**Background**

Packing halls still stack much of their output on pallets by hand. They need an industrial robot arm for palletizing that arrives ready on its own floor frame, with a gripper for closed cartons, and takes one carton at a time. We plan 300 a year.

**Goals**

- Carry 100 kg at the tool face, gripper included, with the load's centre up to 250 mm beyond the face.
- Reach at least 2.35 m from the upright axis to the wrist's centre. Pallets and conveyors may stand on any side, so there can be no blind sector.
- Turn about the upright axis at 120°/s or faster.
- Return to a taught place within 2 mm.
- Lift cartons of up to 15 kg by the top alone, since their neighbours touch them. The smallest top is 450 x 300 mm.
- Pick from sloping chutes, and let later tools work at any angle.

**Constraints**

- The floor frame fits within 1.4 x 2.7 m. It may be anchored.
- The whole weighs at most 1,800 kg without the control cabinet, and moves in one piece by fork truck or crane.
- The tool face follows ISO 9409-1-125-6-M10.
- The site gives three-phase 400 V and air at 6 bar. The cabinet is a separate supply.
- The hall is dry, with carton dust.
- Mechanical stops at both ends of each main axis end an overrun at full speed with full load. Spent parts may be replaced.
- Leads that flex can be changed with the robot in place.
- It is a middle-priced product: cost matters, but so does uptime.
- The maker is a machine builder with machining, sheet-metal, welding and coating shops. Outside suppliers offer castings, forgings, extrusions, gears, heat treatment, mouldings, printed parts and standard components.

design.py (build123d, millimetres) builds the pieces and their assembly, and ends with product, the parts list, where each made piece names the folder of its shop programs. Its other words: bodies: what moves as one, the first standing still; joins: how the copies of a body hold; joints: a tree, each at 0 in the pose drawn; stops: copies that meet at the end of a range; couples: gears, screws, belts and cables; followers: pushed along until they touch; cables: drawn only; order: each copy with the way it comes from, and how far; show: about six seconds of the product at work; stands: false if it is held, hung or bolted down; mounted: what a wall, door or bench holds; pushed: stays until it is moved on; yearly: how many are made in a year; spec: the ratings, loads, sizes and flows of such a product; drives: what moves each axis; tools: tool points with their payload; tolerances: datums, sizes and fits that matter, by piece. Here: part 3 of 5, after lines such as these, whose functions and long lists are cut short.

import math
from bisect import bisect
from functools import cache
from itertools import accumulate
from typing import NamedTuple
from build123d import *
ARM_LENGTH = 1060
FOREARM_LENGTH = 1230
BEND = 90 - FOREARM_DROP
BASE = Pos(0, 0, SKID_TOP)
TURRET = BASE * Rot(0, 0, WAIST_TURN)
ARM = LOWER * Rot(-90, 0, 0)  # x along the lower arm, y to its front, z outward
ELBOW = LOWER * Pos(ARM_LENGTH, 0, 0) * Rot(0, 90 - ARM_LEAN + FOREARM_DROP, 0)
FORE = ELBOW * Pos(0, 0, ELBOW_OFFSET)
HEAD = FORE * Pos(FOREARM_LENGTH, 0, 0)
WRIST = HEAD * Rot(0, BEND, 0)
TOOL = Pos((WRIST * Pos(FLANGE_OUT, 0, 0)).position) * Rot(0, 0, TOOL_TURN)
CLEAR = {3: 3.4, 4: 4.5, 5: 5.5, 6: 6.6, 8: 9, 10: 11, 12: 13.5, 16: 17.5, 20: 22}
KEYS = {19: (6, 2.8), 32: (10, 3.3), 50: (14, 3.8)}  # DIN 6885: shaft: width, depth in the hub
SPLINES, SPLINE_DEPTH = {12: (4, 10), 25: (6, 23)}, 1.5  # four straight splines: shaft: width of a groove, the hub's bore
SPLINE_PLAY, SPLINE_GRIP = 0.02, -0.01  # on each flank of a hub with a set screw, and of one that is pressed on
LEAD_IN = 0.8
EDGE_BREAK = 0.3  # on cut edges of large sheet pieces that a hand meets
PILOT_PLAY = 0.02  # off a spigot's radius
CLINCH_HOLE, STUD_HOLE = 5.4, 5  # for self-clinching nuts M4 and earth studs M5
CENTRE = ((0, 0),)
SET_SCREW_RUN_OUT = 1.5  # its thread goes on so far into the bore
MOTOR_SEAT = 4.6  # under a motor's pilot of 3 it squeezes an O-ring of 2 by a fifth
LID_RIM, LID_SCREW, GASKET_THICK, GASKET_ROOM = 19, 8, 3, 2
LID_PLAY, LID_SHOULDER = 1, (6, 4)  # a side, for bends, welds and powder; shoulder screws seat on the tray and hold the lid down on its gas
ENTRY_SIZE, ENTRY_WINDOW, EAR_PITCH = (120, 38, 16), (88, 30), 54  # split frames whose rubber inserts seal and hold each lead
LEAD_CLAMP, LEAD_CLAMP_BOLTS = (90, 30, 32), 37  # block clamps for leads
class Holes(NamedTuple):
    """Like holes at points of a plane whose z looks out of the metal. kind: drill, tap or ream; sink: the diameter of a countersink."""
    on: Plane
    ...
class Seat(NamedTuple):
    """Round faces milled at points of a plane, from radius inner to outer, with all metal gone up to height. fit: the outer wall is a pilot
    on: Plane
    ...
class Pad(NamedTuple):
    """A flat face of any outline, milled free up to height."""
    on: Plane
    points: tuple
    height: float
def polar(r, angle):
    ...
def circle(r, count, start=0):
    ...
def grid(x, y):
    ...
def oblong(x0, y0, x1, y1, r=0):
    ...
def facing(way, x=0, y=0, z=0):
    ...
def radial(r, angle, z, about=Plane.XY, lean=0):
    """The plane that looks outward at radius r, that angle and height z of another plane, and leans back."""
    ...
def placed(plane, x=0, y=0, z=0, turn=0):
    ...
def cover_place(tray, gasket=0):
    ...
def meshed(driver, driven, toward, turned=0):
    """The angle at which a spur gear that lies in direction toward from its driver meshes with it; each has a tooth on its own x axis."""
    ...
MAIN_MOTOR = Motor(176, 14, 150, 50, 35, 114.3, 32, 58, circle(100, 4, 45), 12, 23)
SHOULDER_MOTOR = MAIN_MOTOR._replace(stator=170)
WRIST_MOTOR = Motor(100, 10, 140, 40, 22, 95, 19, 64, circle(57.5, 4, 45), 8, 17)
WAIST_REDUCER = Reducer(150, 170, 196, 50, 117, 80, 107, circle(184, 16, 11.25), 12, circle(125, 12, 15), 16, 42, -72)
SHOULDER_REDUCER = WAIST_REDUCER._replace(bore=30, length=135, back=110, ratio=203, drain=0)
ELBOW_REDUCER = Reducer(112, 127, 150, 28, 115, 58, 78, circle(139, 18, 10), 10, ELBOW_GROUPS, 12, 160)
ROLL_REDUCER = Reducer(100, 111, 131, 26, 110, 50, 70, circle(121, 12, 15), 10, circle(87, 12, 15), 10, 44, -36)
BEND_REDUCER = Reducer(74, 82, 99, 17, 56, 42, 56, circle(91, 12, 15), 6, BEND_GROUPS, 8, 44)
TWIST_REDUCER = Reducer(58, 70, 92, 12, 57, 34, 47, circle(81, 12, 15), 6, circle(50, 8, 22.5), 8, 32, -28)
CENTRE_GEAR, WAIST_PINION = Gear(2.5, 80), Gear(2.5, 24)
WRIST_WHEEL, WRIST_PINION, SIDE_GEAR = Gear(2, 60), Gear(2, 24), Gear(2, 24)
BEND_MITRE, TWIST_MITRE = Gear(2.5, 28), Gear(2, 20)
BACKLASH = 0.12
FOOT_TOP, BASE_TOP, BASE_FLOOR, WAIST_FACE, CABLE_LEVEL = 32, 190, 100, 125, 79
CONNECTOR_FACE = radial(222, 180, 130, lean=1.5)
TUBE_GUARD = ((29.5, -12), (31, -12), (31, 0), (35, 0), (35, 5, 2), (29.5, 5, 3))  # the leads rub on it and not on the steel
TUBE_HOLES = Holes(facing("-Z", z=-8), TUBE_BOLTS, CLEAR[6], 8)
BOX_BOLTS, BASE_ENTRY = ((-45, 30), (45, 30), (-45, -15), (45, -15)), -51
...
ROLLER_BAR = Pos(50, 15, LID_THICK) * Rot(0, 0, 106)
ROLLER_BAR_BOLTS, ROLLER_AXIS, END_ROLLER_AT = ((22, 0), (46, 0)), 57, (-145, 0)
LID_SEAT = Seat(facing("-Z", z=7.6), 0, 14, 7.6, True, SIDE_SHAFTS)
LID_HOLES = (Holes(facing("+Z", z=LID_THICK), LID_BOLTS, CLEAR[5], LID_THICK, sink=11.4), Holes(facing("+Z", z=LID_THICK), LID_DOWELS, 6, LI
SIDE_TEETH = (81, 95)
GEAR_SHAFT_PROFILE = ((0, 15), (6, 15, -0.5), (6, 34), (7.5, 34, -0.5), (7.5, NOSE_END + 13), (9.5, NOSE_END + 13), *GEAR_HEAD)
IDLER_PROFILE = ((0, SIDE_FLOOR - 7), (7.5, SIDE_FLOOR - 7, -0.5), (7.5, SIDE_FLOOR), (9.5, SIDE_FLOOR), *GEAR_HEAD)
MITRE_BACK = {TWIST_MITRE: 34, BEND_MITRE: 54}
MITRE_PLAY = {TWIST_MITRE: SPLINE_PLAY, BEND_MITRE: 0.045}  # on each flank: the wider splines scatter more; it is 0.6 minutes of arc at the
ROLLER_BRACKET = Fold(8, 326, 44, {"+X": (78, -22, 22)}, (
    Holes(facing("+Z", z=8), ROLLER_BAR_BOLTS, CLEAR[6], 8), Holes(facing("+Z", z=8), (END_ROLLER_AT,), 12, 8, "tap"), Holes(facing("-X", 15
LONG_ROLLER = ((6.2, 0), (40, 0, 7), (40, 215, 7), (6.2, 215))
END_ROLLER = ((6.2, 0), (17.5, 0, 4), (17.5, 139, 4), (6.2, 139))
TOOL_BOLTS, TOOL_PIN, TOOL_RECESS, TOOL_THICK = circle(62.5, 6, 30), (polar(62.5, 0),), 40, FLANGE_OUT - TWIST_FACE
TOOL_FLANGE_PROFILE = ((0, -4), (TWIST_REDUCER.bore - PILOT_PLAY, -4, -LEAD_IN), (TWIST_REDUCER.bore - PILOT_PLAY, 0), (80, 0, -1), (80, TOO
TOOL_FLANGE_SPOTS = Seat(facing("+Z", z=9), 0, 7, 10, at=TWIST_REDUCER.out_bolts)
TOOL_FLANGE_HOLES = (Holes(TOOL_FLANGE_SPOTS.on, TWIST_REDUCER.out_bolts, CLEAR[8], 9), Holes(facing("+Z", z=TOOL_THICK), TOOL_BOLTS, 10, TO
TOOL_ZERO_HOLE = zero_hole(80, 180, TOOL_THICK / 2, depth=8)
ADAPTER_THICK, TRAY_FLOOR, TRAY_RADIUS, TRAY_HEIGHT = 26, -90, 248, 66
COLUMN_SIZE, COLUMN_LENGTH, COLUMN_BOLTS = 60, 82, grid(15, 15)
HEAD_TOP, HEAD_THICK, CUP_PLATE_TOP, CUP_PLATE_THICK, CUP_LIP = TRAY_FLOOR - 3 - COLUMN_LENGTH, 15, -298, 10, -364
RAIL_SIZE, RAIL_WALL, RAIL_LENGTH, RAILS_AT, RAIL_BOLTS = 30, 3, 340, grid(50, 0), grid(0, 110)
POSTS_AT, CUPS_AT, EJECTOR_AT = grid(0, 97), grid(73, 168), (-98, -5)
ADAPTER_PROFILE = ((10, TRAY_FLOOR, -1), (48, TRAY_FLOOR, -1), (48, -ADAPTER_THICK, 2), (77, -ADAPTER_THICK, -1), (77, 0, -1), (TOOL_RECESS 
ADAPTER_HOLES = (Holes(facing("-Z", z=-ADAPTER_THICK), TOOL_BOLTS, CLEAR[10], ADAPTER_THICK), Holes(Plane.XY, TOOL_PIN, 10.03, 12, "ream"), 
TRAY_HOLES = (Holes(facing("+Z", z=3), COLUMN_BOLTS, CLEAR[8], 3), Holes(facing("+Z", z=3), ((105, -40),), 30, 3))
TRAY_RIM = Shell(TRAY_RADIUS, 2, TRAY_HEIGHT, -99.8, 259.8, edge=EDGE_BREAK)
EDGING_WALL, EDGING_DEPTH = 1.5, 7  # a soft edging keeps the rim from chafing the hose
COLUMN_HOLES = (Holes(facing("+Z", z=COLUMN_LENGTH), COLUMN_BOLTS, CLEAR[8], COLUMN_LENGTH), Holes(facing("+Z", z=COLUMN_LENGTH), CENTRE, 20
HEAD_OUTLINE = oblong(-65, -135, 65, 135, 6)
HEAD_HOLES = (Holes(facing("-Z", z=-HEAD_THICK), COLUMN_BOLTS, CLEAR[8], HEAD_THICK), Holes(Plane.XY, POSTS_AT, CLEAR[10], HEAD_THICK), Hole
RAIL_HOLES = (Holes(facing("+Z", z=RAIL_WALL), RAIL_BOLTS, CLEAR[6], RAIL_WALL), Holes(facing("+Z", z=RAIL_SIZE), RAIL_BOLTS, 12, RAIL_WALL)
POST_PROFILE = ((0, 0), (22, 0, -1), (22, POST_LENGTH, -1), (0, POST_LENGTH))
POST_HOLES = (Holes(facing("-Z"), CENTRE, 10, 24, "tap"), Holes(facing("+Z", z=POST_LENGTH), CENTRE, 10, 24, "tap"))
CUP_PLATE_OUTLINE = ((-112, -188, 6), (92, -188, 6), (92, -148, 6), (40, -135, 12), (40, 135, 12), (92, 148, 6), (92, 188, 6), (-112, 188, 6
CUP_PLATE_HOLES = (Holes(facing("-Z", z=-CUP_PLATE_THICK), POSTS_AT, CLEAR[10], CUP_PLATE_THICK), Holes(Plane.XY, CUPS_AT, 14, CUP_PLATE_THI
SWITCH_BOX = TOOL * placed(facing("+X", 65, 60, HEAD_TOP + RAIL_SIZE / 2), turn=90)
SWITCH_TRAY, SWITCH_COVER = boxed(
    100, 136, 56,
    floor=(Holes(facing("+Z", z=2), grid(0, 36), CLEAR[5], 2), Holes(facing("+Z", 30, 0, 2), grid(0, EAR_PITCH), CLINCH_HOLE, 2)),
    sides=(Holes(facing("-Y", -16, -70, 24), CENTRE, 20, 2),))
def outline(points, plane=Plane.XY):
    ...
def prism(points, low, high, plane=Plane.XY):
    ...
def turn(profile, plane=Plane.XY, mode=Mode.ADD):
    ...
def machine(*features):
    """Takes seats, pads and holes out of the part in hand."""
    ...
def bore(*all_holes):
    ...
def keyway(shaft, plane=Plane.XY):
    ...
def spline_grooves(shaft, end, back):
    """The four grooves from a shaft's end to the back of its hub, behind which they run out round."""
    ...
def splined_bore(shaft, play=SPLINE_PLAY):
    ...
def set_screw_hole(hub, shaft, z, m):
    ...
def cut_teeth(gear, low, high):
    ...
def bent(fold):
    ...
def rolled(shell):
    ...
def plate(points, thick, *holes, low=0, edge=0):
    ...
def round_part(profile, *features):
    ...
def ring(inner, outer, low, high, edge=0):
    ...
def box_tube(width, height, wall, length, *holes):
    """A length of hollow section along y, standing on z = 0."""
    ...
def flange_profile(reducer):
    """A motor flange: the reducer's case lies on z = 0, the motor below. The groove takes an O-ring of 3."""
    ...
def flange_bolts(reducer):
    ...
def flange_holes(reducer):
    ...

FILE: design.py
def make_shoulder_motor_flange():
    return round_part(flange_profile(SHOULDER_REDUCER), *flange_holes(SHOULDER_REDUCER))


def make_elbow_motor_flange():
    return round_part(flange_profile(ELBOW_REDUCER), *flange_holes(ELBOW_REDUCER))


SET_SCREWS = {
    "Twist wheel": set_screw_hole(14, SHAFT_D, -5.5, 5), "Roll wheel": set_screw_hole(35, 50, 18, 6),
    TWIST_MITRE: set_screw_hole(12, SHAFT_D, -29, 4), BEND_MITRE: set_screw_hole(21, TUBE_D, -47, 5),
}


def hub_gear(profile, gear, low, high, shaft, *holes):
    with BuildPart() as part:
        turn(profile)
        cut_teeth(gear, low, high)
        splined_bore(shaft, SPLINE_PLAY if holes else SPLINE_GRIP) if shaft in SPLINES else keyway(shaft)
        if holes:
            bore(*holes)
    return part.part


def make_centre_gear():
    with BuildPart() as part:
        turn(CENTRE_GEAR_PROFILE)
        cut_teeth(CENTRE_GEAR, 0, CENTRE_GEAR_PROFILE[2][1])
        bore(CENTRE_GEAR_HOLES)
    return part.part


def make_waist_pinion():
    return hub_gear(WAIST_PINION_PROFILE, WAIST_PINION, 0, WAIST_PINION_TEETH, MAIN_MOTOR.shaft)


def pinion_teeth(name):
    low = PINION_PLANES[name] - 1 - MOTOR_WALL
    return low, low + WHEEL_WIDTH + 2


def pinion_profile(name):
    (low, high), r, hub = pinion_teeth(name), WRIST_MOTOR.shaft / 2, 17
    front = ((hub, high, 1), (hub, PINION_END, -0.5)) if high < PINION_END else ()
    return (r, PINION_SEAT, -0.3), (hub, PINION_SEAT, -0.5), (hub, low, 1), (WRIST_PINION.tip, low), (WRIST_PINION.tip, high), *front, (r, PINION_END, -0.5)


def wrist_pinion(name):
    return hub_gear(pinion_profile(name), WRIST_PINION, *pinion_teeth(name), WRIST_MOTOR.shaft)


def make_roll_pinion():
    return wrist_pinion("Roll pinion")


def make_bend_pinion():
    return wrist_pinion("Bend pinion")


def make_twist_pinion():
    return wrist_pinion("Twist pinion")


def make_roll_wheel():
    return hub_gear(ROLL_WHEEL_PROFILE, WRIST_WHEEL, 0, WHEEL_WIDTH, 50, SET_SCREWS["Roll wheel"])


def make_bend_wheel():
    return hub_gear(BEND_WHEEL_PROFILE, WRIST_WHEEL, 0, WHEEL_WIDTH, TUBE_D)


def make_twist_wheel():
    return hub_gear(TWIST_WHEEL_PROFILE, WRIST_WHEEL, 0, WHEEL_WIDTH, SHAFT_D, SET_SCREWS["Twist wheel"])


DRIVE_TUBE_PROFILE, DRIVE_SHAFT_PROFILE = ring(TUBE_BORE / 2, TUBE_D / 2, TUBE_START, TUBE_END, LEAD_IN), ring(0, SHAFT_D / 2, SHAFT_START, SHAFT_END, LEAD_IN)
TUBE_GROOVES, SHAFT_GROOVES = ([spline_grooves(d, *ends) for ends in both] for d, both in ((TUBE_D, TUBE_SPLINES), (SHAFT_D, SHAFT_SPLINES)))
TUBE_NEEDLE_SEATS = tuple(Holes(facing(way, z=z), CENTRE, NEEDLE_SEAT, NEEDLE_SPAN + NEEDLE_LENGTH, "ream") for way, z in (("-Z", TUBE_START), ("+Z", TUBE_END)))
GEAR_SHAFT_GROOVES = spline_grooves(SHAFT_D, GEAR_SHAFT_PROFILE[0][1], MITRE_BACK[TWIST_MITRE])


def make_drive_tube():
    with BuildPart() as part:
        turn(DRIVE_TUBE_PROFILE)
        for z in TUBE_CLIPS:
            turn(ring(CLIP_GROOVE[0], TUBE_D, z, z + CLIP_GROOVE[1]), mode=Mode.SUBTRACT)
        machine(*TUBE_GROOVES[0], *TUBE_GROOVES[1], *TUBE_NEEDLE_SEATS, BUSH_PIN_HOLE)
    return part.part


def make_drive_shaft():
    return round_part(DRIVE_SHAFT_PROFILE, *SHAFT_GROOVES[0], *SHAFT_GROOVES[1])


def make_steady_bush():
    with BuildPart() as part:
        turn(STEADY_BUSH)
        turn(ring(*BUSH_GROOVE), mode=Mode.SUBTRACT)
    return part.part


def make_thrust_washer():
    return round_part(THRUST_WASHER)


def make_spacer_ring():
    return round_part(SPACER_RING)


def make_bearing_cartridge():
    with BuildPart() as part:
        turn(CARTRIDGE_PROFILE)
        turn(ring(*CIRCLIP_GROOVE), mode=Mode.SUBTRACT)
        bore(*CARTRIDGE_HOLES)
    return part.part


@cache
def make_gear_shaft():
    with BuildPart() as part:
        turn(GEAR_SHAFT_PROFILE)
        cut_teeth(SIDE_GEAR, *SIDE_TEETH)
        machine(*GEAR_SHAFT_GROOVES)
    return part.part


def make_idler_gear():
    with BuildPart() as part:
        turn(IDLER_PROFILE)
        cut_teeth(SIDE_GEAR, *SIDE_TEETH)
    return part.part


SIDE_CASE_OUTLINE = oblong(-SIDE_CASE_RADIUS, -SIDE_CASE_RADIUS, SIDE_CASE_LENGTH + SIDE_CASE_RADIUS, SIDE_CASE_RADIUS, SIDE_CASE_RADIUS)
SIDE_POCKET = Pad(facing("+Z", z=SIDE_FLOOR), oblong(-28, -28, TWIST_APEX + 28, 28, 28), SIDE_TOP - SIDE_FLOOR)
SIDE_NOSES = tuple(((0, NOSE_END), (r, NOSE_END, -LEAD_IN), (r, SIDE_FACE), (0, SIDE_FACE)) for r in (SEAL_SLEEVE[0] / 2, 22.5 - PILOT_PLAY))
LID_OUTLINE = oblong(-LID_RADIUS, -LID_RADIUS, LID_LENGTH + LID_RADIUS, LID_RADIUS, LID_RADIUS)


def make_side_case():
    with BuildPart() as part:
        extrude(outline(SIDE_CASE_OUTLINE, Plane.XY.offset(SIDE_FACE)), SIDE_TOP - SIDE_FACE)
        for nose, (x, y) in zip(SIDE_NOSES, SIDE_SHAFTS[::2]):
            turn(nose, facing("+Z", x, y))
        machine(SIDE_POCKET, *SIDE_CASE_SEATS)
        bore(*SIDE_CASE_HOLES, *SIDE_GREASE, *SIDE_GREASE_WAYS)
    return part.part


def make_side_lid():
    with BuildPart() as part:
        extrude(outline(LID_OUTLINE), LID_THICK)
        machine(LID_SEAT)
        bore(*LID_HOLES)
    return part.part


def make_bend_cover():
    return round_part(BEND_COVER_PROFILE, *BEND_COVER_HOLES)


def make_long_roller():
    return round_part(LONG_ROLLER)


def make_end_roller():
    return round_part(END_ROLLER)


def make_tool_flange():
    return round_part(TOOL_FLANGE_PROFILE, TOOL_FLANGE_SPOTS, *TOOL_FLANGE_HOLES, TOOL_ZERO_HOLE)


# ---------------------------------------------------------------- gripper
def make_tool_adapter():
    return round_part(ADAPTER_PROFILE, *ADAPTER_HOLES)


TRAY_OUTLINE = oblong(-TRAY_RADIUS, -TRAY_RADIUS, TRAY_RADIUS, TRAY_RADIUS, TRAY_RADIUS)


def make_tray_floor():
    return plate(TRAY_OUTLINE, 3, *TRAY_HOLES)


def make_tray_rim():
    return rolled(TRAY_RIM)


def make_rim_edging():
    inner, outer, wall = TRAY_RADIUS, TRAY_RADIUS + TRAY_RIM.t, EDGING_WALL
    return round_part(((inner - wall, -EDGING_DEPTH), (inner, -EDGING_DEPTH), (inner, 0), (outer, 0), (outer, -EDGING_DEPTH), (outer + wall, -EDGING_DEPTH), (outer + wall, wall, 2), (inner - wall, wall, 2)))


def column_outline():
    """A slotted profile: two slots in each side."""
    half, slot = COLUMN_SIZE / 2, ((0, -2.5), (3, -2.5), (3, -5), (6.5, -5), (6.5, 5), (3, 5), (3, 2.5), (0, 2.5))
    side = [(half, -half), *((half - deep, at + across) for at in (-15, 15) for deep, across in slot)]
    return tuple((round(x * math.cos(a) - y * math.sin(a), 3), round(x * math.sin(a) + y * math.cos(a), 3)) for a in (k * math.pi / 2 for k in range(4)) for x, y in side)


def make_column():
    return plate(column_outline(), COLUMN_LENGTH, *COLUMN_HOLES)


def make_head_plate():
    return plate(HEAD_OUTLINE, HEAD_THICK, *HEAD_HOLES, low=-HEAD_THICK)


def make_rail():
    return box_tube(RAIL_SIZE, RAIL_SIZE, RAIL_WALL, RAIL_LENGTH, *RAIL_HOLES)


def make_post():
    return round_part(POST_PROFILE, *POST_HOLES)


def make_cup_plate():
    return plate(CUP_PLATE_OUTLINE, CUP_PLATE_THICK, *CUP_PLATE_HOLES, low=-CUP_PLATE_THICK, edge=EDGE_BREAK)


def make_switch_tray():
    return bent(SWITCH_TRAY)


def make_switch_cover():
    return bent(SWITCH_COVER)


# ---------------------------------------------------------------- bought reducers: the output face is z = 0, the body lies below
GAP, SEAL_WIDTH, SUN = 0.1, 7, (-34, -24)


def races(reducer):
    """The main bearings' inner and outer radius, their width, and the level of each."""
    inside = min(12, reducer.carrier - max(math.hypot(*p) for p in reducer.out_bolts) - reducer.out_m / 2 - 1.5)
    width, rear = round(reducer.length / 9), 26 if reducer.length > 100 else 13
    return reducer.carrier - inside, (reducer.carrier + reducer.body) / 2, width, (-17 - width, rear - reducer.length)


def case_holes(reducer):
    return Holes(facing("+Z", z=-reducer.front), reducer.case_bolts, CLEAR[reducer.case_m], reducer.back - reducer.front)


def rear_holes(reducer):
    return Holes(facing("-Z", z=-reducer.length), flange_bolts(reducer), 6, 14, "tap")


def carrier_holes(reducer):
    return Holes(Plane.XY, reducer.out_bolts, reducer.out_m, 2 * reducer.out_m + 2, "tap")


def drain_hole(reducer):
    return Holes(radial(reducer.body - PILOT_PLAY, 90, reducer.drain), CENTRE, 6, reducer.body - reducer.carrier + 1, "tap")


def grease_ways(reducer):
    return Holes(Plane.XY, circle(reducer.bore + 14, 3, 90), 12, reducer.length)


def make_case(reducer, motor_flange=False, closed_rear=False):
    _, outer, width, levels = races(reducer)
    with BuildPart() as part:
        turn(ring(reducer.carrier + GAP, reducer.body - PILOT_PLAY, -reducer.length, -8, LEAD_IN))
        turn(ring(reducer.body - 2, reducer.flange, -reducer.back, -reducer.front, 0.5))
        for low, high in ((-8 - SEAL_WIDTH, -7), *((z, z + width) for z in levels)):
            turn(ring(reducer.carrier, outer, low, high), mode=Mode.SUBTRACT)
        if closed_rear:
            turn(ring(6, reducer.carrier + 1, 4.5 - reducer.length, 9.5 - reducer.length))
            bore(grease_ways(reducer)._replace(at=circle(reducer.bore + 14, 6), d=20))
        bore(case_holes(reducer), *[rear_holes(reducer)] * motor_flange, *[drain_hole(reducer)] * bool(reducer.drain))
    return part.part


def make_carrier(reducer, open_ends=False):
    inner, _, width, levels = races(reducer)
    middle = (levels[0] + levels[1] + width) / 2
    with BuildPart() as part:
        turn(ring(reducer.bore, reducer.carrier - PILOT_PLAY, 10 - reducer.length, 0, 0.5))
        for z in levels:
            turn(ring(inner - 0.03, reducer.carrier, z - 0.03, z + width + 0.03), mode=Mode.SUBTRACT)
        turn(ring(inner, reducer.carrier, middle - 0.5, middle + 0.5), mode=Mode.SUBTRACT)  # between the two discs
        turn(ring(0, reducer.bore + 3.05, SUN[0] - 0.05, SUN[1] + 0.05), mode=Mode.SUBTRACT)
        bore(carrier_holes(reducer), *[grease_ways(reducer)] * open_ends)
    return part.part


@cache
def make_main_bearing(reducer):
    inner, outer, width, _ = races(reducer)
    return round_part(ring(inner, outer, 0, width))


def make_lip_seal(inner, outer, width, squeeze):
    """The lip is drawn free, pressing into its shaft."""
    lip, heel = inner - squeeze, inner + 1.5
    return round_part(((inner, 0), (heel, 0), (heel, width - 2), (outer - 1.5, width - 2), (outer - 1.5, 0), (outer, 0), (outer, width), (inner, width), (inner, 3), (lip, 2), (lip, 1)))


def make_output_seal(reducer):
    outer = races(reducer)[1]
    return make_lip_seal(reducer.carrier - PILOT_PLAY, outer, SEAL_WIDTH, round(0.115 * (outer - reducer.carrier), 2))


def shaft_key(shaft, low, high):
    width, depth = KEYS[shaft]
    return prism(oblong(shaft / 2 - 2, -width / 2, shaft / 2 + depth - 0.3, width / 2), low, high)


WAIST_INPUT_HOLES = Holes(facing("-Z", z=WAIST_FACE - CENTRE_GEAR_AT), CENTRE_GEAR_BOLTS, 6, 12, "tap")


def journal(reducer, front):
    r = reducer.bore - 0.05
    return (r, front), (r, SUN[1]), (r + 3, SUN[1]), (r + 3, SUN[0]), (r, SUN[0])


def make_waist_input():
    top, r = WAIST_FACE - CENTRE_GEAR_AT, WAIST_REDUCER.bore - 0.05
    return round_part(((38, -10), *journal(WAIST_REDUCER, -10), (r, top + 17), (62, top + 17), (62, top), (41 - PILOT_PLAY, top), (41 - PILOT_PLAY, top - 8, -0.5), (38, top - 8)), WAIST_INPUT_HOLES)


def make_input_gear(reducer):
    rear, r = 2 - reducer.length, MAIN_MOTOR.shaft / 2
    with BuildPart() as part:
        turn(((0, -12), *journal(reducer, -12), (reducer.bore - 0.05, rear), (r, rear, -0.5), (r, rear + 44), (0, rear + 44)))
        add(prism(oblong(0, -5.01, r + KEYS[32][1], 5.01), rear - 1, rear + 44), mode=Mode.SUBTRACT)
    return part.part


def make_roll_input():
    rear, r = BEND_PLANE + 23 - ROLL_FACE, ROLL_REDUCER.bore - 0.05
    with BuildPart() as part:
        turn(((16, -10), *journal(ROLL_REDUCER, -10), (r, rear + 16), (25, rear + 16), (25, rear, -0.5), (18.5, rear, -0.5), (18.5, rear + 10), (16, rear + 10)))
        add(shaft_key(50, rear + 1, rear + 15))
    return part.part


def make_bend_input():
    shoulder, r = -BEND_FACE - MITRE_BACK[BEND_MITRE], BEND_REDUCER.bore - 0.05
    with BuildPart() as part:
        turn(((0, -51), (5.95, -51), (5.95, -44), (r, -44), *journal(BEND_REDUCER, shoulder)[::-1], (TUBE_D / 2, shoulder), (TUBE_D / 2, shoulder + 18, -0.5), (0, shoulder + 18)))
        machine(*spline_grooves(TUBE_D, shoulder + 18, shoulder))
    return part.part


def make_twist_input():
    shoulder, r = TWIST_APEX + MITRE_BACK[TWIST_MITRE] - TWIST_FACE, TWIST_REDUCER.bore - 0.05
    with BuildPart() as part:
        turn(((0, -8), *journal(TWIST_REDUCER, -8), (r, shoulder), (SHAFT_D / 2, shoulder), (SHAFT_D / 2, shoulder - 18, -0.5), (0, shoulder - 18)))
        machine(*spline_grooves(SHAFT_D, shoulder - 18, shoulder))
    return part.part


# ---------------------------------------------------------------- bought motors: the flange's face is z = 0, the shaft points up
def octagon(flats):
    return tuple((*polar(flats / 2 / math.cos(math.pi / 8), 22.5 + 45 * k), flats / 16) for k in range(8))


def motor_bearing(motor):
    """Inner and outer radius, width, and the level of each of a motor's bearings."""
    width = round(motor.shaft / 2)
    return motor.shaft / 2 + 1.5, motor.shaft + 3, width, (-width - 2, 1 - motor.stator)


def power_socket(motor):
    return facing("-Z", round(0.37 * motor.square), 0, -motor.stator - motor.brake)


def encoder_socket(motor):
    return facing("-Z", z=-motor.stator - motor.brake - motor.encoder)


def socket(plane, d):
    turn(ring(0, d / 2, -1, 12, 0.5), plane)
    turn(ring(0, d / 2 - 2, 4, 13), plane, Mode.SUBTRACT)
    add(prism(oblong(0, -1, d / 2 - 1, 1), 4, 13, plane), mode=Mode.SUBTRACT)  # its keyway


@cache
def make_stator(motor):
    half, (inner, outer, width, levels) = motor.square / 2, motor_bearing(motor)
    with BuildPart() as part:
        extrude(outline(oblong(-half, -half, half, half, half / 4)), -motor.flange)
        extrude(outline(octagon(motor.square - 1)), -motor.stator)
        turn(ring(0, motor.pilot / 2 - PILOT_PLAY, 0, 3))
        turn(ring(0, 0.31 * motor.square, levels[1] + width + 1, levels[0] - 1), mode=Mode.SUBTRACT)
        turn(ring(0, inner + 0.5, -motor.stator, 3), mode=Mode.SUBTRACT)
        for z in levels:
            turn(ring(0, outer, z, z + width), mode=Mode.SUBTRACT)
        bore(Holes(facing("-Z", z=-motor.flange), motor.bolts, CLEAR[motor.m], motor.flange))
    return part.part


def centre_hole(motor):
    return Holes(facing("+Z", z=motor.shaft_length), CENTRE, 6, 16, "tap")


@cache
def make_rotor(motor):
    (inner, _, width, levels), back = motor_bearing(motor), -motor.stator - motor.brake
    with BuildPart() as part:
        turn(ring(0, motor.shaft / 2, 0, motor.shaft_length, 0.5))
        turn(ring(0, inner - 0.03, back + 6, PINION_SEAT))
        turn(ring(0, 0.31 * motor.square - 0.8, levels[1] + width + 8, levels[0] - 8))  # magnets
        turn(ring(0, 0.3 * motor.square, -motor.stator - 11, -motor.stator - 5))  # brake disc
        turn(ring(0, 4, back - 10, back + 7))
        turn(ring(0, 0.18 * motor.square, back - 10, back - 8))  # code disc
        add(shaft_key(motor.shaft, 8, motor.shaft_length - 2))
        bore(centre_hole(motor))
    return part.part


@cache
def make_brake(motor):
    back = -motor.stator - motor.brake
    with BuildPart() as part:
        extrude(outline(octagon(motor.square - 5), Plane.XY.offset(back)), motor.brake)
        turn(ring(0, 0.32 * motor.square, -motor.stator - 11.3, -motor.stator), mode=Mode.SUBTRACT)
        turn(ring(0, motor.shaft / 2 + 3, back, -motor.stator), mode=Mode.SUBTRACT)
        socket(power_socket(motor), motor.plug)
    return part.part


@cache
def make_encoder(motor):
    r, back = round(0.245 * motor.square), -motor.stator - motor.brake
    with BuildPart() as part:
        turn(((r - 3, back), (r, back), (r, back - motor.encoder, 5), (0, back - motor.encoder), (0, back - 14), (r - 3, back - 14)))
        socket(encoder_socket(motor), 12)
    return part.part


def make_motor_bearing(motor):
    inner, outer, width, _ = motor_bearing(motor)
    return round_part(ring(inner, outer, 0, width))


PLUG_NECK, PLUG_REACH = 18, 30


def plug_reach(d):
    return max(PLUG_REACH, d / 2 + 18)


def make_plug(d, outlet=None):
    """An angled plug on a thread d; its lead leaves along x."""
    r, outlet = d / 2, outlet or d
    with BuildPart() as part:
        turn(((r, 2), (r + 2.5, 2, -0.5), (r + 2.5, 16, -0.5), (r + 1, 16), (r + 1, PLUG_NECK + outlet + 1, 3), (0, PLUG_NECK + outlet + 1), (0, 12), (r, 12)))
        turn(ring(0, outlet / 2 - 0.5, 0, plug_reach(d), 1), facing("+X", z=PLUG_NECK + outlet / 2))
    return part.part


# ---------------------------------------------------------------- other bought parts
@cache
def make_mitre(gear):
    """A mitre gear with the apex of its cones at the origin; bought ground, as the shop cuts no bevel teeth"""
    r, m, back, screw = gear.pitch, gear.module * math.sqrt(0.5), MITRE_BACK[gear], SET_SCREWS[gear]
    toe, hub = 0.74, math.hypot(screw.on.origin.X, screw.on.origin.Y)
    shaft = round(2 * (hub + SET_SCREW_RUN_OUT - screw.depth))
    virtual, star = r * math.sqrt(2), []

    def flank(rise):
        angle, pressure = math.acos(min(virtual * math.cos(math.radians(20)) / (virtual + rise * gear.module), 1)), math.radians(20)
        half = (math.pi * gear.module - 2 * BACKLASH) / 4 / virtual + math.tan(pressure) - pressure - math.tan(angle) + angle
        return (r + rise * m) / (r - rise * m), math.degrees(half) * math.sqrt(2)
    for k in range(gear.teeth):
        star += [polar(slope, k * 360 / gear.teeth + side * half) for side, rises in ((-1, (-1.25, 0, 1.1)), (1, (1.1, 0, -1.25))) for slope, half in map(flank, rises)]
    with BuildPart() as part:
        turn(((SPLINES[shaft][1] / 2, -toe * (r + 1.4 * m)), (toe * (r - 1.4 * m), -toe * (r + 1.4 * m)), (toe * (r + m), -toe * (r - m)), (r + m, m - r), (r - 2 * m, -r - 2 * m), (hub, -r - 2 * m), (hub, -back), (SPLINES[shaft][1] / 2, -back)))
        add(Solid.make_loft([Wire.make_polygon([(x * z, y * z, -z) for x, y in star]) for z in (r / 2, back + 1)], ruled=True), mode=Mode.INTERSECT)
        splined_bore(shaft, MITRE_PLAY[gear])
        turn(ring(0, shaft / 2 + 0.3, 18 - back, 0), mode=Mode.SUBTRACT)
        bore(screw)
    return part.part


BEARINGS = {"6005": (25, 47, 12), "6805": (25, 37, 7), "6902": (15, 28, 7), "6202": (15, 35, 11), "6909": (45, 68, 12)}


def make_bearing_ring(name, outer):
    d, outside, width = BEARINGS[name]
    split = (d + 0.32 * (outside - d)) / 2
    return round_part(ring(split + 0.25, outside / 2, 0, width) if outer else ring(d / 2, split, 0, width))


HEADS = {"ISO4762": {4: 7, 5: 8.5, 6: 10, 8: 13, 10: 16, 12: 18, 16: 24, 20: 30}, "ISO7380": {3: 5.7, 4: 7.6, 5: 9.5, 6: 10.5}}
HEX_KEYS = {"ISO4762": {4: 3, 5: 4, 6: 5, 8: 6, 10: 8, 12: 10, 16: 14, 20: 17}, "ISO7380": {3: 2, 4: 2.5, 5: 3, 6: 4}, "ISO10642": {5: 3}, "ISO4026": {4: 2, 5: 2.5, 6: 3}}


@cache
def make_screw(standard, d, length):
    r, shank = d / 2, ((0, -length), (d / 2, -length, -0.5))
    if standard == "ISO4762":
        top, head = d, ((r, 0), (HEADS[standard][d] / 2, 0), (HEADS[standard][d] / 2, d, -d / 10))
    elif standard == "ISO7380":
        top, head = 0.55 * d, ((r, 0), (HEADS[standard][d] / 2, 0), (HEADS[standard][d] / 2, 0.08 * d), (0.72 * d, 0.36 * d), (0.42 * d, 0.55 * d))
    else:
        top, head = 0, ((r, -0.62 * d), (1.12 * d, 0)) if standard == "ISO10642" else ((r, 0),)
    with BuildPart() as part:
        turn((*shank, *head, (0, top)))
        extrude(outline(circle(HEX_KEYS[standard][d] / math.sqrt(3), 6), Plane.XY.offset(top)), -0.45 * d, mode=Mode.SUBTRACT)
    return part.part


def make_nut(d, flats, height):
    return plate(circle(flats / math.sqrt(3), 6), height, Holes(facing("+Z", z=height), CENTRE, d, height))


def make_dowel(d, length):
    return round_part(ring(0, d / 2, 0, length, d / 10))

def make_diamond_pin(d, length, head):
    """A dowel whose upper half bears on two lands only, across the line to its fellow; along that line it takes up 0.3 each way."""
    with BuildPart() as part:
        turn(((0, 0), (d / 2, 0, -d / 10), (d / 2, length / 2), (head / 2, length / 2), (head / 2, length, -d / 10), (0, length)))
        for side in (-1, 1):
            add(prism(((-d, -side * d / 8), (0, side * 0.4 * d), (d, -side * d / 8), (d, side * d), (-d, side * d)), length / 2, length), mode=Mode.SUBTRACT)
    return part.part


def make_bush(inside, outside, length):
    return round_part(ring(inside / 2, outside / 2, 0, length))


def make_seal_sleeve():
    inside, outside, length = SEAL_SLEEVE
    return round_part(ring(inside / 2 + PILOT_PLAY, outside / 2, 0, length, LEAD_IN))


def make_o_ring(inside, cord):
    with BuildPart() as part:
        Torus((inside + cord) / 2, cord / 2)
    return part.part


def make_eye_bolt(d, length):
    outer, inner = round(4.2 * d) / 2, round(2.3 * d) / 2
    with BuildPart() as part:
        turn(((0, -length), (d / 2, -length, -1), (d / 2, 0), (inner, 0), (inner, 0.4 * d), (0.5 * d, 0.8 * d), (0, 0.8 * d)))
        with Locations(Pos(0, 0, outer + 1) * Rot(0, 90, 0)):
            Torus((outer + inner) / 2, (outer - inner) / 2)
    return part.part


def make_nipple():
    with BuildPart() as part:
        turn(((0, -6), (3, -6, -0.5), (3, 0), (2.5, 4), (2, 7), (3.2, 9, 1), (2, 11), (0, 11)))
        extrude(outline(circle(7 / math.sqrt(3), 6)), 3.5)
    return part.part


def make_pad(length, width, thick):
    return plate(oblong(-length / 2, -width / 2, length / 2, width / 2), thick)


def make_buffer(d, height):
    """A urethane buffer on a steel plate with a stud M12."""
    return round_part(((0, -18), (6, -18, -1), (6, 0), (d / 2, 0), (d / 2, height, 5), (0, height)))


def make_lever_pivot():
    with BuildPart() as part:
        r, end, head = LEVER_PIVOT / 2, -PIVOT_SEAT - 22, 70 - PIVOT_SEAT
        turn(((0, end), (10, end, -1), (10, -PIVOT_SEAT), (r - PILOT_PLAY, -PIVOT_SEAT, -0.5), (r - PILOT_PLAY, head), (18, head), (18, head + 16, -1), (0, head + 16)))
        extrude(outline(circle(12 / math.sqrt(3), 6), Plane.XY.offset(head + 16)), -10, mode=Mode.SUBTRACT)
    return part.part


def make_lid_screw():
    d, length = LID_SHOULDER
    with BuildPart() as part:
        turn(((0, -5), (2, -5, -0.4), (2, 0), (d / 2, 0), (d / 2, length), (4.5, length), (4.5, length + 2.5, 1), (0, length + 2.5)))
        extrude(outline(circle(3 / math.sqrt(3), 6), Plane.XY.offset(length + 2.5)), -2.2, mode=Mode.SUBTRACT)
    return part.part


def make_tube_clip():
    with BuildPart() as part:
        turn(ring(CLIP_GROOVE[0] + 0.02, 14.8, 0.05, CLIP_GROOVE[1] - 0.05))
        add(prism(oblong(0, -2, 20, 2), 0, 2), mode=Mode.SUBTRACT)
    return part.part


def make_circlip():
    _, outer, low, high = CIRCLIP_GROOVE
    with BuildPart() as part:
        turn(ring(outer - 4, outer - 0.02, low + 0.05, high - 0.05))
        add(prism(oblong(0, -7, 30, 7), low, high), mode=Mode.SUBTRACT)
    return part.part


def make_clinch_nut():
    return round_part(((2, -0.9), (CLINCH_HOLE / 2, -0.9), (CLINCH_HOLE / 2, 0), (3.95, 0), (3.95, 2), (2, 2)))


def make_earth_stud():
    return round_part(((0, 0), (STUD_HOLE / 2, 0), (STUD_HOLE / 2, 12, -0.6), (0, 12)))


def make_earth_lug():
    with BuildPart() as part:
        add(plate(oblong(-5, -5, 12, 5, 4.5), 1, Holes(facing("+Z", z=1), CENTRE, 5.3, 1)))
        turn(ring(0, 2.8, 9, 18), facing("+X", z=3))
    return part.part


def make_entry(leads, m):
    length, width, height = ENTRY_SIZE
    top = facing("+Z", z=height)
    return plate(oblong(-length / 2, -width / 2, length / 2, width / 2, 4), height, Holes(top, grid(EAR_PITCH, 0), CLEAR[m], height), *(Holes(top, ((x, y),), d, height) for x, y, d in leads.values()))


def make_lead_clamp(leads, bolts=grid(LEAD_CLAMP_BOLTS, 0)):
    _, width, height = LEAD_CLAMP
    edges = [x + side * (d / 2 + 4.7) for x, d in (*leads.values(), *((x, CLEAR[6]) for x, _ in bolts)) for side in (-1, 1)]
    return plate(oblong(min(edges), -width / 2, max(edges), width / 2, 3), height, Holes(facing("+Z", z=height), bolts, CLEAR[6], height),
                 *(Holes(facing("-Y", x, -width / 2, height / 2), CENTRE, d, width) for x, d in leads.values()))


def make_lead_star():
    """Drawn free: the holder squeezes it."""
    holes = (Holes(facing("+Z", z=STAR_LENGTH / 2), ((x, y),), d, STAR_LENGTH) for x, y, d in (*STAR_LEADS.values(), *STAR_HOSES))
    return round_part(ring(0, MAIN_CLAMP[0] / 2 + 0.2, -STAR_LENGTH / 2, STAR_LENGTH / 2, 1), *holes)


def make_tube_guard():
    return round_part(TUBE_GUARD)


def make_gasket(tray):
    """Foam strip in the lid, drawn free: the tray's rim presses a third into it."""
    x, y = tray.length / 2 + LID_PLAY - 0.6, tray.width / 2 + LID_PLAY - 0.6
    with BuildPart() as part:
        extrude(outline(oblong(-x, -y, x, y)), GASKET_THICK)
        extrude(outline(oblong(6 - x, 6 - y, x - 6, y - 6)), GASKET_THICK, mode=Mode.SUBTRACT)
    return part.part


def make_manifold():
    with BuildPart() as part:
        extrude(outline(oblong(-38, -12, 38, 12, 4)), 8)
        extrude(outline(oblong(-17, -12, 17, 12, 2)), MANIFOLD_OUT)
        extrude(outline(oblong(-17, -12, 17, MANIFOLD_PORTS[-1] + 13, 2), Plane.XY.offset(MANIFOLD_OUT)), 11, both=True)
        for y in MANIFOLD_PORTS:
            turn(ring(0, 10.5, 0, 40, 1), facing("-X", 0, y, MANIFOLD_OUT))
        bore(Holes(facing("+Z", z=8), STAND.holes[2].at, CLEAR[6], 8))
    return part.part


def make_grommet(hole, t=2):
    r = hole / 2
    return round_part(((r - 3, -t - 2), (r + 1.5, -t - 2), (r + 1.5, -t), (r, -t), (r, 0), (r + 3, 0), (r + 2, 3, 1), (r - 3, 3)))


def make_gland(lead):
    """A gland M20 x 1.5, its sealing ring closed on the lead."""
    with BuildPart() as part:
        turn(((0, -8), (10, -8, -0.5), (10, 0), (11.5, 0), (11.5, GLAND_HEIGHT, 3.5), (0, GLAND_HEIGHT)))
        for low, high in ((0, 5), (9, 16)):
            add(prism(circle(24 / math.sqrt(3), 6), low, high))
        turn(ring(0, lead / 2, -9, GLAND_HEIGHT + 1), mode=Mode.SUBTRACT)
    return part.part


def make_device(width, length, height):
    """A unit on a foot with two ears along x."""
    with BuildPart() as part:
        extrude(outline(oblong(-EAR_PITCH - 6, -width / 2, EAR_PITCH + 6, width / 2, 4)), 4)
        extrude(outline(oblong(-length / 2, -width / 2 + 1, length / 2, width / 2 - 1, 4)), height)
        bore(Holes(facing("+Z", z=4), grid(EAR_PITCH, 0), CLEAR[4], 4))
    return part.part


def make_air_filter():
    with BuildPart() as part:
        add(make_device(40, 70, 22))
        turn(((0, -46), (20, -46, 6), (28, -30, 10), (28, 12), (31, 12), (31, 46, 4), (0, 46)), facing("+X", z=46))
    return part.part


def make_round_socket(size, height):
    d, ears, _ = size
    with BuildPart() as part:
        extrude(outline(oblong(-ears - 6, -10, ears + 6, 10, 6)), 4)
        turn(((0, 0), (d / 2 + 3, 0), (d / 2 + 3, height - 10), (d / 2, height - 10), (d / 2, height, -1), (d / 2 - 4, height), (d / 2 - 4, 5), (0, 5)))
        bore(Holes(facing("+Z", z=4), grid(ears, 0), CLEAR[4], 4))
    return part.part


EJECTOR_COILS = (-10, 10)  # suction and blow-off


def make_ejector():
    with BuildPart() as part:
        add(make_device(44, 92, 62))
        for x in EJECTOR_COILS:
            extrude(outline(oblong(x - 26 - 8, -38, x - 26 + 8, -20, 2), Plane.XY.offset(26)), 30)
    return part.part


def make_overtravel_switch():
    return plate(oblong(-28, -18, 28, 29, 3), 22, Holes(facing("+Z", z=22), BASE_SWITCH_HOLES.at, CLEAR[5], 22))


def make_sleeve_clamp(inside, height, length, wall):
    r, foot = inside / 2, min(length / 2 - 2, 22)
    with BuildPart() as part:
        turn(ring(r, r + wall, -length / 2, length / 2, 1.5), facing("+X", z=height))
        extrude(outline(oblong(-foot, -20, foot, 20, 4)), height - r + 3)
        turn(ring(0, r, -length, length), facing("+X", z=height), Mode.SUBTRACT)
        machine(Seat(facing("+Z", z=CLAMP_FOOT), 0, 9, height + r + wall), Holes(facing("+Z", z=CLAMP_FOOT), CENTRE, CLEAR[10], CLAMP_FOOT))
    return part.part


# A hollow screw clamps each cup's neck between its head and the stem's collar: 340 N a cup puts 1 MPa on the rubber
CUP_TOP, CUP_NECK, CUP_SPIGOT, CUP_SCREW = -36, 13, 6, 12


def make_cup_stem():
    end = CUP_TOP - CUP_NECK
    with BuildPart() as part:
        turn(((4, end), (CUP_SPIGOT, end, -0.5), (CUP_SPIGOT, CUP_TOP), (11, CUP_TOP), (11, CUP_TOP + 3), (9, CUP_TOP + 3), (9, -26), (5, -26), (5, -20), (7, -20), (7, 20, -1), (4, 20), (4, 34, -1),
              (2, 34), (2, end + CUP_SCREW + 3), (4, end + CUP_SCREW + 3)))
        extrude(outline(circle(19 / math.sqrt(3), 6), Plane.XY.offset(-CUP_PLATE_THICK)), -7)
        turn(ring(0, 2, -50, 40), mode=Mode.SUBTRACT)
    return part.part


def make_cup_screw():
    with BuildPart() as part:
        turn(((2, -3), (12, -3, -0.5), (12, 0), (4, 0), (4, CUP_SCREW, -0.5), (2, CUP_SCREW)))
        extrude(outline(circle(5 / math.sqrt(3), 6), Plane.XY.offset(-3)), 5, mode=Mode.SUBTRACT)
    return part.part


def make_cup():
    """Its neck is drawn free: 0.8 longer than the spigot, and 0.4 narrower."""
    lip, seat, neck = CUP_LIP - CUP_PLATE_TOP, CUP_TOP - CUP_NECK - 0.8, CUP_SPIGOT - 0.2
    return round_part(((neck, CUP_TOP), (14, CUP_TOP, 2), (14, -42), (23, -45, 2), (23, -50, 2), (18, -52), (43.5, lip), (40.5, lip), (14, -53), (13, seat), (neck, seat)))


# ---------------------------------------------------------------- places
def on(frame, *all_holes, z=0):
    return [frame * placed(holes.on, *point, z) for holes in all_holes for point in holes.at]


def up(frame, z, turn=0):
    return frame * Pos(0, 0, z) * Rot(0, 0, turn)


OVER = Rot(180, 0, 0)
SPINE, SIDE, FLANGE = FORE * FORE_AXIS.location, WRIST * BEND_AXIS.location, up(TOOL * OVER, -TOOL_THICK)
WAIST_CASE, WAIST_CARRIER = TURRET * WAIST_OUT.location, BASE * WAIST_OUT.location
SHOULDER_CASE, SHOULDER_CARRIER = TURRET * SHOULDER_OUTPUT.location, up(ARM, SHOULDER_FACE)
ELBOW_CASE, ELBOW_CARRIER = ELBOW * ELBOW_OUTPUT.location, ARM * Pos(ARM_LENGTH, 0, ELBOW_FACE)
ROLL_CASE = up(SPINE, ROLL_FACE)
BEND_CASE, BEND_CARRIER = up(SIDE, BEND_FACE), HEAD * BEND_OUTPUT.location
TWIST_CASE = WRIST * placed(FORE_AXIS, z=TWIST_FACE)
OUTPUT_SEAL = Pos(0, 0, -8 - SEAL_WIDTH)
SHOULDER_FLANGE, ELBOW_FLANGE = up(SHOULDER_CASE, -SHOULDER_REDUCER.length), up(ELBOW_CASE, -ELBOW_REDUCER.length)
BEND_COVER = up(BEND_CASE, -BEND_REDUCER.length) * OVER

WAIST_MOTOR = TURRET * Pos(*WAIST_MOTOR_AT, TURRET_TOP) * OVER
WAIST_PINION_AT = TURRET * Pos(*WAIST_MOTOR_AT, TURRET_TOP - WAIST_PINION_END) * Rot(0, 0, meshed(CENTRE_GEAR, WAIST_PINION, 180))
SHOULDER_MOTOR_AT, ELBOW_MOTOR = up(SHOULDER_FLANGE, -FLANGE_THICK, 180), up(ELBOW_FLANGE, -FLANGE_THICK)
MAIN_MOTORS = (WAIST_MOTOR, ELBOW_MOTOR)
MAIN_ROTORS = (up(WAIST_PINION_AT, WAIST_PINION_END) * OVER, ELBOW_MOTOR)
WRIST_MOTORS = tuple(SPINE * Pos(x, y, MOTOR_WALL) for x, y in WRIST_MOTORS_AT)
WRIST_ROTORS = tuple(up(motor, 0, meshed(WRIST_WHEEL, WRIST_PINION, angle)) for motor, angle in zip(WRIST_MOTORS, MOTOR_ANGLES))
MOTORS = {  # the kind of motor, its place, and the link that carries it
    "waist": (MAIN_MOTOR, WAIST_MOTOR, "turret"), "shoulder": (SHOULDER_MOTOR, SHOULDER_MOTOR_AT, "turret"), "elbow": (MAIN_MOTOR, ELBOW_MOTOR, "elbow housing"),
    **{axis: (WRIST_MOTOR, at, "elbow housing") for axis, at in zip(("roll", "bend", "twist"), WRIST_MOTORS)},
}
MOTOR_O_RINGS = {axis: up(at, (3 + MOTOR_SEAT) / 2) for axis, (_, at, _) in MOTORS.items()}
POWER_PLUGS = {axis: at * placed(power_socket(motor), turn=turn) for (axis, (motor, at, _)), turn in zip(MOTORS.items(), (90, 0, 90, -90, 90, 90))}
ENCODER_PLUGS = {axis: at * placed(encoder_socket(motor), turn=turn) for (axis, (motor, at, _)), turn in zip(MOTORS.items(), (0, 0, 90, -90, 90, 90))}

CROSS_TURN = 180 - BEND + 180 / TWIST_MITRE.teeth
IDLER_TURN = meshed(SIDE_GEAR, SIDE_GEAR, 0, CROSS_TURN)
OUTER_TURN = meshed(SIDE_GEAR, SIDE_GEAR, 0, IDLER_TURN)
CROSS_SHAFT, IDLER, OUTER_SHAFT = (SIDE * Pos(*at) * Rot(0, 0, turn) for at, turn in zip(SIDE_SHAFTS, (CROSS_TURN, IDLER_TURN, OUTER_TURN)))
BEND_MITRES = (up(SPINE, FOREARM_LENGTH), HEAD * placed(BEND_AXIS, turn=180 / BEND_MITRE.teeth))
TWIST_MITRES = (BEND_MITRES[0], CROSS_SHAFT * OVER, OUTER_SHAFT * OVER, WRIST * placed(facing("-X", TWIST_APEX), turn=OUTER_TURN + 180 / TWIST_MITRE.teeth))
CARTRIDGE, SIDE_LID = up(SPINE, FOREARM_END), up(SIDE, SIDE_TOP)
TUBE_BEARINGS, SLEEVE_BEARING, BEND_BEARING = (up(CARTRIDGE, -14), up(CARTRIDGE, CARTRIDGE_NOSE - 12)), up(SPINE, BEND_PLANE + 23), up(SIDE, BEND_BEARING_AT)
NOSE_BEARINGS = tuple(SIDE * Pos(*at, NOSE_END + 2) for at in SIDE_SHAFTS[::2])
SIDE_BEARINGS = (SIDE * Pos(*SIDE_SHAFTS[1], SIDE_FLOOR - 7), *(SIDE * Pos(*at, SIDE_TOP) for at in SIDE_SHAFTS))
ROLL_SEAL, CARTRIDGE_SEAL = up(ROLL_CASE, -8), up(CARTRIDGE, 6) * OVER  # they keep the grease of the gear case and of the wrist out of the forearm
ROLLER_FRAME = SIDE_LID * ROLLER_BAR
LONG_ROLLER_AT, END_ROLLER_PLACE = ROLLER_FRAME * placed(ROLLER_BRACKET.holes[2].on, z=0.5), ROLLER_FRAME * Pos(*END_ROLLER_AT, ROLLER_BRACKET.t + 0.5)

HARNESS = TURRET * TURRET_BRACKET_HOLES.on.location
SLEEVE_FOOT, SIDE_SLEEVE_FOOT = (up(at, 0, -90) for at in on(HARNESS, HARNESS_HOLES[2]))
LEVER_LEANS = [BASE * placed(LEVER_FACE, z=1, turn=side * LEVER_SWING) for side in (1, -1)]
STOP_BRIDGE = BASE * placed(LEVER_FACE, z=LEVER_ROOM)
WAIST_BUFFERS = [at * facing(way, side * LEVER_GAP, WAIST_BUFFER_AT, LEVER_THICK / 2).location for at, way, side in zip(LEVER_LEANS, ("+X", "-X"), (-1, 1))]
BASE_FRAME, VALVE_FRAME = BASE * placed(CONNECTOR_FACE, 0, BASE_ENTRY, 2), VALVE_BOX * Pos(VALVE_ENTRY, 0, 2) * Rot(0, 0, 90)
TURRET_CLAMP, SHELF_CLAMP = (TURRET * holes.on.location for holes in (TURRET_CLAMP_HOLES, TRUNK_CLAMP_HOLES))
REAR_DRUM_AT, FRONT_DRUM_AT, SHROUD_AT = up(SPINE, DRUM_START), up(SPINE, POST_AT - 13), up(SPINE, SHROUD_START)
CONNECTOR_LID, VALVE_LID, SWITCH_LID = CONNECTOR_BOX * cover_place(CONNECTOR_TRAY, GASKET_ROOM), VALVE_BOX * cover_place(VALVE_TRAY, GASKET_ROOM), SWITCH_BOX * cover_place(SWITCH_TRAY)
INLET_PLACES, FILTER_PLACE = [CONNECTOR_LID * placed(facing("-Z"), *at) for at in INLETS], CONNECTOR_LID * placed(facing("-Z"), *FILTER_AT)
TERMINALS = [VALVE_BOX * Pos(x, 0, 2) * Rot(0, 0, 90) for x in TERMINALS_AT]
LID_SCREWS = on(CONNECTOR_BOX, *CONNECTOR_TRAY.holes[:2]) + on(VALVE_BOX, *VALVE_TRAY.holes[:2])
SOCKETS = [VALVE_BOX * face.location for face in SOCKET_FACES]
GLANDS, SWITCH_GROMMET = on(CONNECTOR_BOX, HOSE_INLETS), on(SWITCH_LID, SWITCH_COVER.holes[2])[0]
# Each grease room has an inlet and an outlet, which is opened while it is filled; they lie at opposite ends of the reducer. A second nipple beside an inlet lets the air out.
NIPPLES = (*on(TURRET, TURRET_GREASE), *on(SHOULDER_FLANGE, flange_holes(SHOULDER_REDUCER)[2]), *on(ELBOW_FLANGE, flange_holes(ELBOW_REDUCER)[2]), *on(BEND_COVER, BEND_COVER_HOLES[1]),
           *on(SIDE, *SIDE_GREASE), *on(HEAD, BODY_GREASE))
TRUNK_PLUG, SIGNAL_PLUG = up(SOCKETS[1], 4, 105), up(SOCKETS[2], 4, 130)
MANIFOLD, ELBOW_STOP = STAND_AT * STAND.holes[2].on.location, ELBOW * STOP_SEAT.location
ELBOW_CLAMP, DRESS_CLAMP = LEAD_BRACKET_AT * LEAD_BRACKET.holes[1].on.location, STAND_AT * STAND.holes[3].on.location
ELBOW_BUFFERS = [ELBOW_STOP * Pos(STOP_TIP, side * STOP_OUTLINE[-1][1], STOP_THICK / 2) * Rot(0, 0, side * STOP_FLANK) * facing(way, 1.5 + ELBOW_BUFFER[0] / 2).location for way, side in (("+Y", 1), ("-Y", -1))]
BACK_BUFFER_AT, FRONT_BUFFER_AT = on(TURRET, BACK_BUFFER_HOLE, FRONT_BUFFER_HOLE)
BUSH_PIN = on(SPINE, BUSH_PIN_HOLE, z=-5.1)[0]
DRUM_BANDS = [up(FRONT_DRUM_AT, 0, far) for far in (0, 180)]
SHEETS = {  # the sheets with pressed-in nuts or studs, their places and their links
    "Connector tray": (CONNECTOR_TRAY, CONNECTOR_BOX, "base"), "Connector cover": (CONNECTOR_COVER, CONNECTOR_LID, "base"), "Battery tray": (BATTERY_TRAY, BATTERY_BOX, "base"),
    "Valve tray": (VALVE_TRAY, VALVE_BOX, "elbow housing"), "Valve cover": (VALVE_COVER, VALVE_LID, "elbow housing"), "Switch tray": (SWITCH_TRAY, SWITCH_BOX, "tool"),
    "Battery cover": (BATTERY_COVER, BATTERY_FRONT, "base"),
}
CLINCH_NUTS = [(name, at * OVER) for name, (fold, frame, _) in SHEETS.items() for at in on(frame, *(h for h in fold.holes if h.d == CLINCH_HOLE), z=-fold.t)]
EARTH_STUDS = [(name, at * OVER * Rot(0, 0, 90)) for name, (fold, frame, _) in SHEETS.items() for at in on(frame, *(h for h in fold.holes if h.d == STUD_HOLE))]
BOARD, BATTERY_GROMMET = up(BATTERY_BOX, STANDOFF), on(BATTERY_BOX, BATTERY_TRAY.holes[-1])[0]
HEAD_PLATE, CUP_PLATE = up(TOOL, HEAD_TOP), up(TOOL, CUP_PLATE_TOP)
RAILS, CUPS = [HEAD_PLATE * Pos(*at) for at in RAILS_AT], [CUP_PLATE * Pos(*at) for at in CUPS_AT]
EJECTOR, VACUUM_SWITCH = CUP_PLATE * Pos(*EJECTOR_AT) * Rot(0, 0, 90), SWITCH_BOX * Pos(30, 0, 2) * Rot(0, 0, 90)


class Screws(NamedTuple):
    """Like screws. Where several bodies are named, each has an equal share of the places."""
    standard: str
    d: int
    length: int
    bodies: tuple
    places: list


def screws(standard, d, length, bodies, places):
    return Screws(standard, d, length, (bodies,) if isinstance(bodies, str) else bodies, places)


def ears(*units, pitch=EAR_PITCH, height=4):
    return [unit * Pos(x, y, height) for unit in units for x, y in grid(pitch, 0)]


def motor_feet(motor, *places):
    return [at * placed(facing("-Z", z=-motor.flange), *bolt) for at in places for bolt in motor.bolts]


def set_screws(gear, length, bodies, *places):
    hole = SET_SCREWS[gear]
    return screws("ISO4026", hole.d, length, bodies, [on(at, hole, z=length + SET_SCREW_RUN_OUT - hole.depth)[0] for at in places])


CAP, BUTTON = "ISO4762", "ISO7380"
SCREWS = {
    "Foot bolt": screws(CAP, 20, 55, "base", on(BASE, BASE_FOOT_HOLES)),
    "Waist carrier bolt": screws(CAP, 16, 50, "base", on(BASE, BASE_CARRIER_HOLES)),
    "Cable tube screw": screws(CAP, 6, 16, "base", on(up(BASE, BASE_FLOOR), TUBE_HOLES)),
    "Stop bridge screw": screws(CAP, 16, 45, "base", on(STOP_BRIDGE, BRIDGE_HOLES[0])),
    "Connector tray screw": screws(BUTTON, 6, 12, "base", on(CONNECTOR_BOX, CONNECTOR_TRAY.holes[2])),
    "Base entry screw": screws(CAP, 5, 30, "base", ears(BASE_FRAME, height=ENTRY_SIZE[2])),
    "Inlet screw": screws(BUTTON, 4, 8, "base", ears(*INLET_PLACES, FILTER_PLACE)),
    "Battery tray screw": screws(BUTTON, 6, 12, "base", on(BATTERY_BOX, BATTERY_TRAY.holes[2])),
    "Board screw": screws(BUTTON, 3, 6, "base", [BOARD * Pos(x, y, BOARD_SIZE[2]) for x, y in BOARD_BOLTS]),
    "Battery cover screw": screws(BUTTON, 4, 6, "base", on(BATTERY_FRONT, *BATTERY_COVER.holes)),
    "Overtravel switch screw": screws(CAP, 5, 30, "base", on(BASE, BASE_SWITCH_HOLES, z=22)),
    "Cover screw": screws(BUTTON, 4, 6, "tool", on(SWITCH_LID, *SWITCH_COVER.holes[:2])),
    "Waist case bolt": screws(CAP, 12, 45, "turret", [WAIST_CASE * Pos(*at, DOG_THICK * (at in DOG_BOLTS) - WAIST_REDUCER.front) for at in WAIST_REDUCER.case_bolts]),
    "Centre gear screw": screws(CAP, 6, 20, "waist sleeve", on(up(TURRET, CENTRE_GEAR_AT), CENTRE_GEAR_HOLES)),
    "Main motor bolt": screws(CAP, 12, 30, ("turret", "turret", "elbow housing"), motor_feet(MAIN_MOTOR, WAIST_MOTOR, SHOULDER_MOTOR_AT, ELBOW_MOTOR)),
    "Motor flange screw": screws(CAP, 6, 30, ("turret", "elbow housing"), on(SHOULDER_FLANGE, flange_holes(SHOULDER_REDUCER)[0]) + on(ELBOW_FLANGE, flange_holes(ELBOW_REDUCER)[0])),
    "Shoulder case bolt": screws(CAP, 12, 50, "turret", on(SHOULDER_CASE, case_holes(SHOULDER_REDUCER))),
    "Harness bracket bolt": screws(CAP, 12, 30, "turret", on(HARNESS, HARNESS_HOLES[0])),
    "Guide wheel screw": screws(CAP, 10, 25, "turret", on(HARNESS, HARNESS_HOLES[1], z=GUIDE_WHEEL[-1][1])),
    "Sleeve foot screw": screws(CAP, 10, 16, "turret", [up(foot, CLAMP_FOOT) for foot in (SLEEVE_FOOT, SIDE_SLEEVE_FOOT)]),
    "Turret clamp screw": screws(CAP, 6, 45, "turret", ears(TURRET_CLAMP, SHELF_CLAMP, pitch=LEAD_CLAMP_BOLTS, height=LEAD_CLAMP[2])),

    "Grease plug": screws("ISO4026", 6, 8, ("turret", "bend housing", "bend housing", "elbow housing", "lower arm", "lower arm", "elbow housing", "elbow housing"),
                          on(WAIST_CASE, drain_hole(WAIST_REDUCER)) + on(TWIST_CASE, drain_hole(TWIST_REDUCER)) + on(WRIST, HOUSING_GREASE, z=2)
                          + on(ROLL_CASE, drain_hole(ROLL_REDUCER)) + on(ARM, *ARM_DRAINS) + on(ELBOW, *ELBOW_GREASE)),
    "Shoulder carrier bolt": screws(CAP, 16, 50, "lower arm", on(ARM, ARM_SHOULDER_HOLES)),
    "Elbow carrier bolt": screws(CAP, 12, 45, "lower arm", on(ARM, ARM_ELBOW_HOLES)),
    "Clamp bracket screw": screws(CAP, 8, 20, "lower arm", [at for bracket in CLAMP_BRACKETS for at in on(ARM * bracket, CLAMP_BRACKET_HOLES[0])]),
    "Sleeve clamp screw": screws(CAP, 10, 16, "lower arm", [up(clamp, CLAMP_FOOT) for clamp in CLAMPS + SIDE_CLAMPS]),
    "Elbow case bolt": screws(CAP, 10, 40, "elbow housing", on(ELBOW_CASE, case_holes(ELBOW_REDUCER))),
    "Elbow stop screw": screws(CAP, 16, 80, "elbow housing", on(ELBOW_STOP, STOP_HOLES[0])),
    "Roll case bolt": screws(CAP, 10, 40, "elbow housing", on(ROLL_CASE, case_holes(ROLL_REDUCER))),
    "Wrist motor screw": screws(CAP, 8, 25, ("elbow housing",) * 3, motor_feet(WRIST_MOTOR, *WRIST_MOTORS)),
    "Rear drum screw": screws(BUTTON, 6, 12, "elbow housing", on(REAR_DRUM_AT, *REAR_DRUM.holes, *REAR_DRUM_BACK.holes)),
    "Box stand screw": screws(CAP, 8, 20, "elbow housing", on(STAND_AT, STAND.holes[0])),
    "Manifold screw": screws(CAP, 6, 16, "elbow housing", on(STAND_AT, STAND.holes[2], z=8)),
    "Lead bracket screw": screws(CAP, 6, 12, "elbow housing", on(LEAD_BRACKET_AT, LEAD_BRACKET.holes[0])),
    "Elbow clamp screw": screws(CAP, 6, 40, "elbow housing", [up(at, LEAD_CLAMP[2]) for at in (ELBOW_CLAMP, DRESS_CLAMP)]),
    "Valve tray screw": screws(BUTTON, 6, 10, "elbow housing", on(VALVE_BOX, VALVE_TRAY.holes[2])),
    "Unit screw": screws(BUTTON, 4, 8, ("elbow housing", "elbow housing", "tool"), ears(*TERMINALS, VACUUM_SWITCH)),
    "Socket screw": screws(BUTTON, 4, 8, ("elbow housing",) * 3, [at for unit, size in zip(SOCKETS, (TOOL_SOCKET, POWER_SOCKET, SIGNAL_SOCKET)) for at in ears(unit, pitch=size[1])]),
    "Valve entry screw": screws(CAP, 4, 20, "elbow housing", ears(VALVE_FRAME, height=ENTRY_SIZE[2])),
    "Roll carrier bolt": screws(CAP, 10, 35, "forearm", on(FORE, FOREARM_ROOT_HOLES)),
    "Front drum screw": screws(BUTTON, 6, 16, "forearm", [at for band in DRUM_BANDS for at in on(band, *DRUM_BAND.holes)]),
    "Shroud screw": screws(BUTTON, 6, 12, "forearm", on(SHROUD_AT, *SHROUD.holes)),
    "Duct screw": screws(BUTTON, 6, 12, "forearm", on(DUCT_AT, DUCT.holes[0])),
    "Hose guide screw": screws(CAP, 6, 10, "forearm", on(FORE * GUIDE_AT.location, GUIDE_HOLES[0])),
    "Wrist foot bolt": screws(CAP, 10, 40, "forearm", on(HEAD, BODY_FOOT_HOLES)),
    "Bend carrier screw": screws(CAP, 8, 30, "forearm", on(HEAD, BODY_DISC_HOLES)),
    "Bend case screw": screws(CAP, 6, 35, "bend housing", on(BEND_COVER, BEND_COVER_HOLES[0])),
    "Twist case screw": screws(CAP, 6, 25, "bend housing", on(TWIST_CASE, case_holes(TWIST_REDUCER))),
    "Side case screw": screws(CAP, 8, 35, "bend housing", on(SIDE, SIDE_CASE_HOLES[0])),
    "Side lid screw": screws("ISO10642", 5, 20, "bend housing", on(SIDE_LID, LID_HOLES[0])),
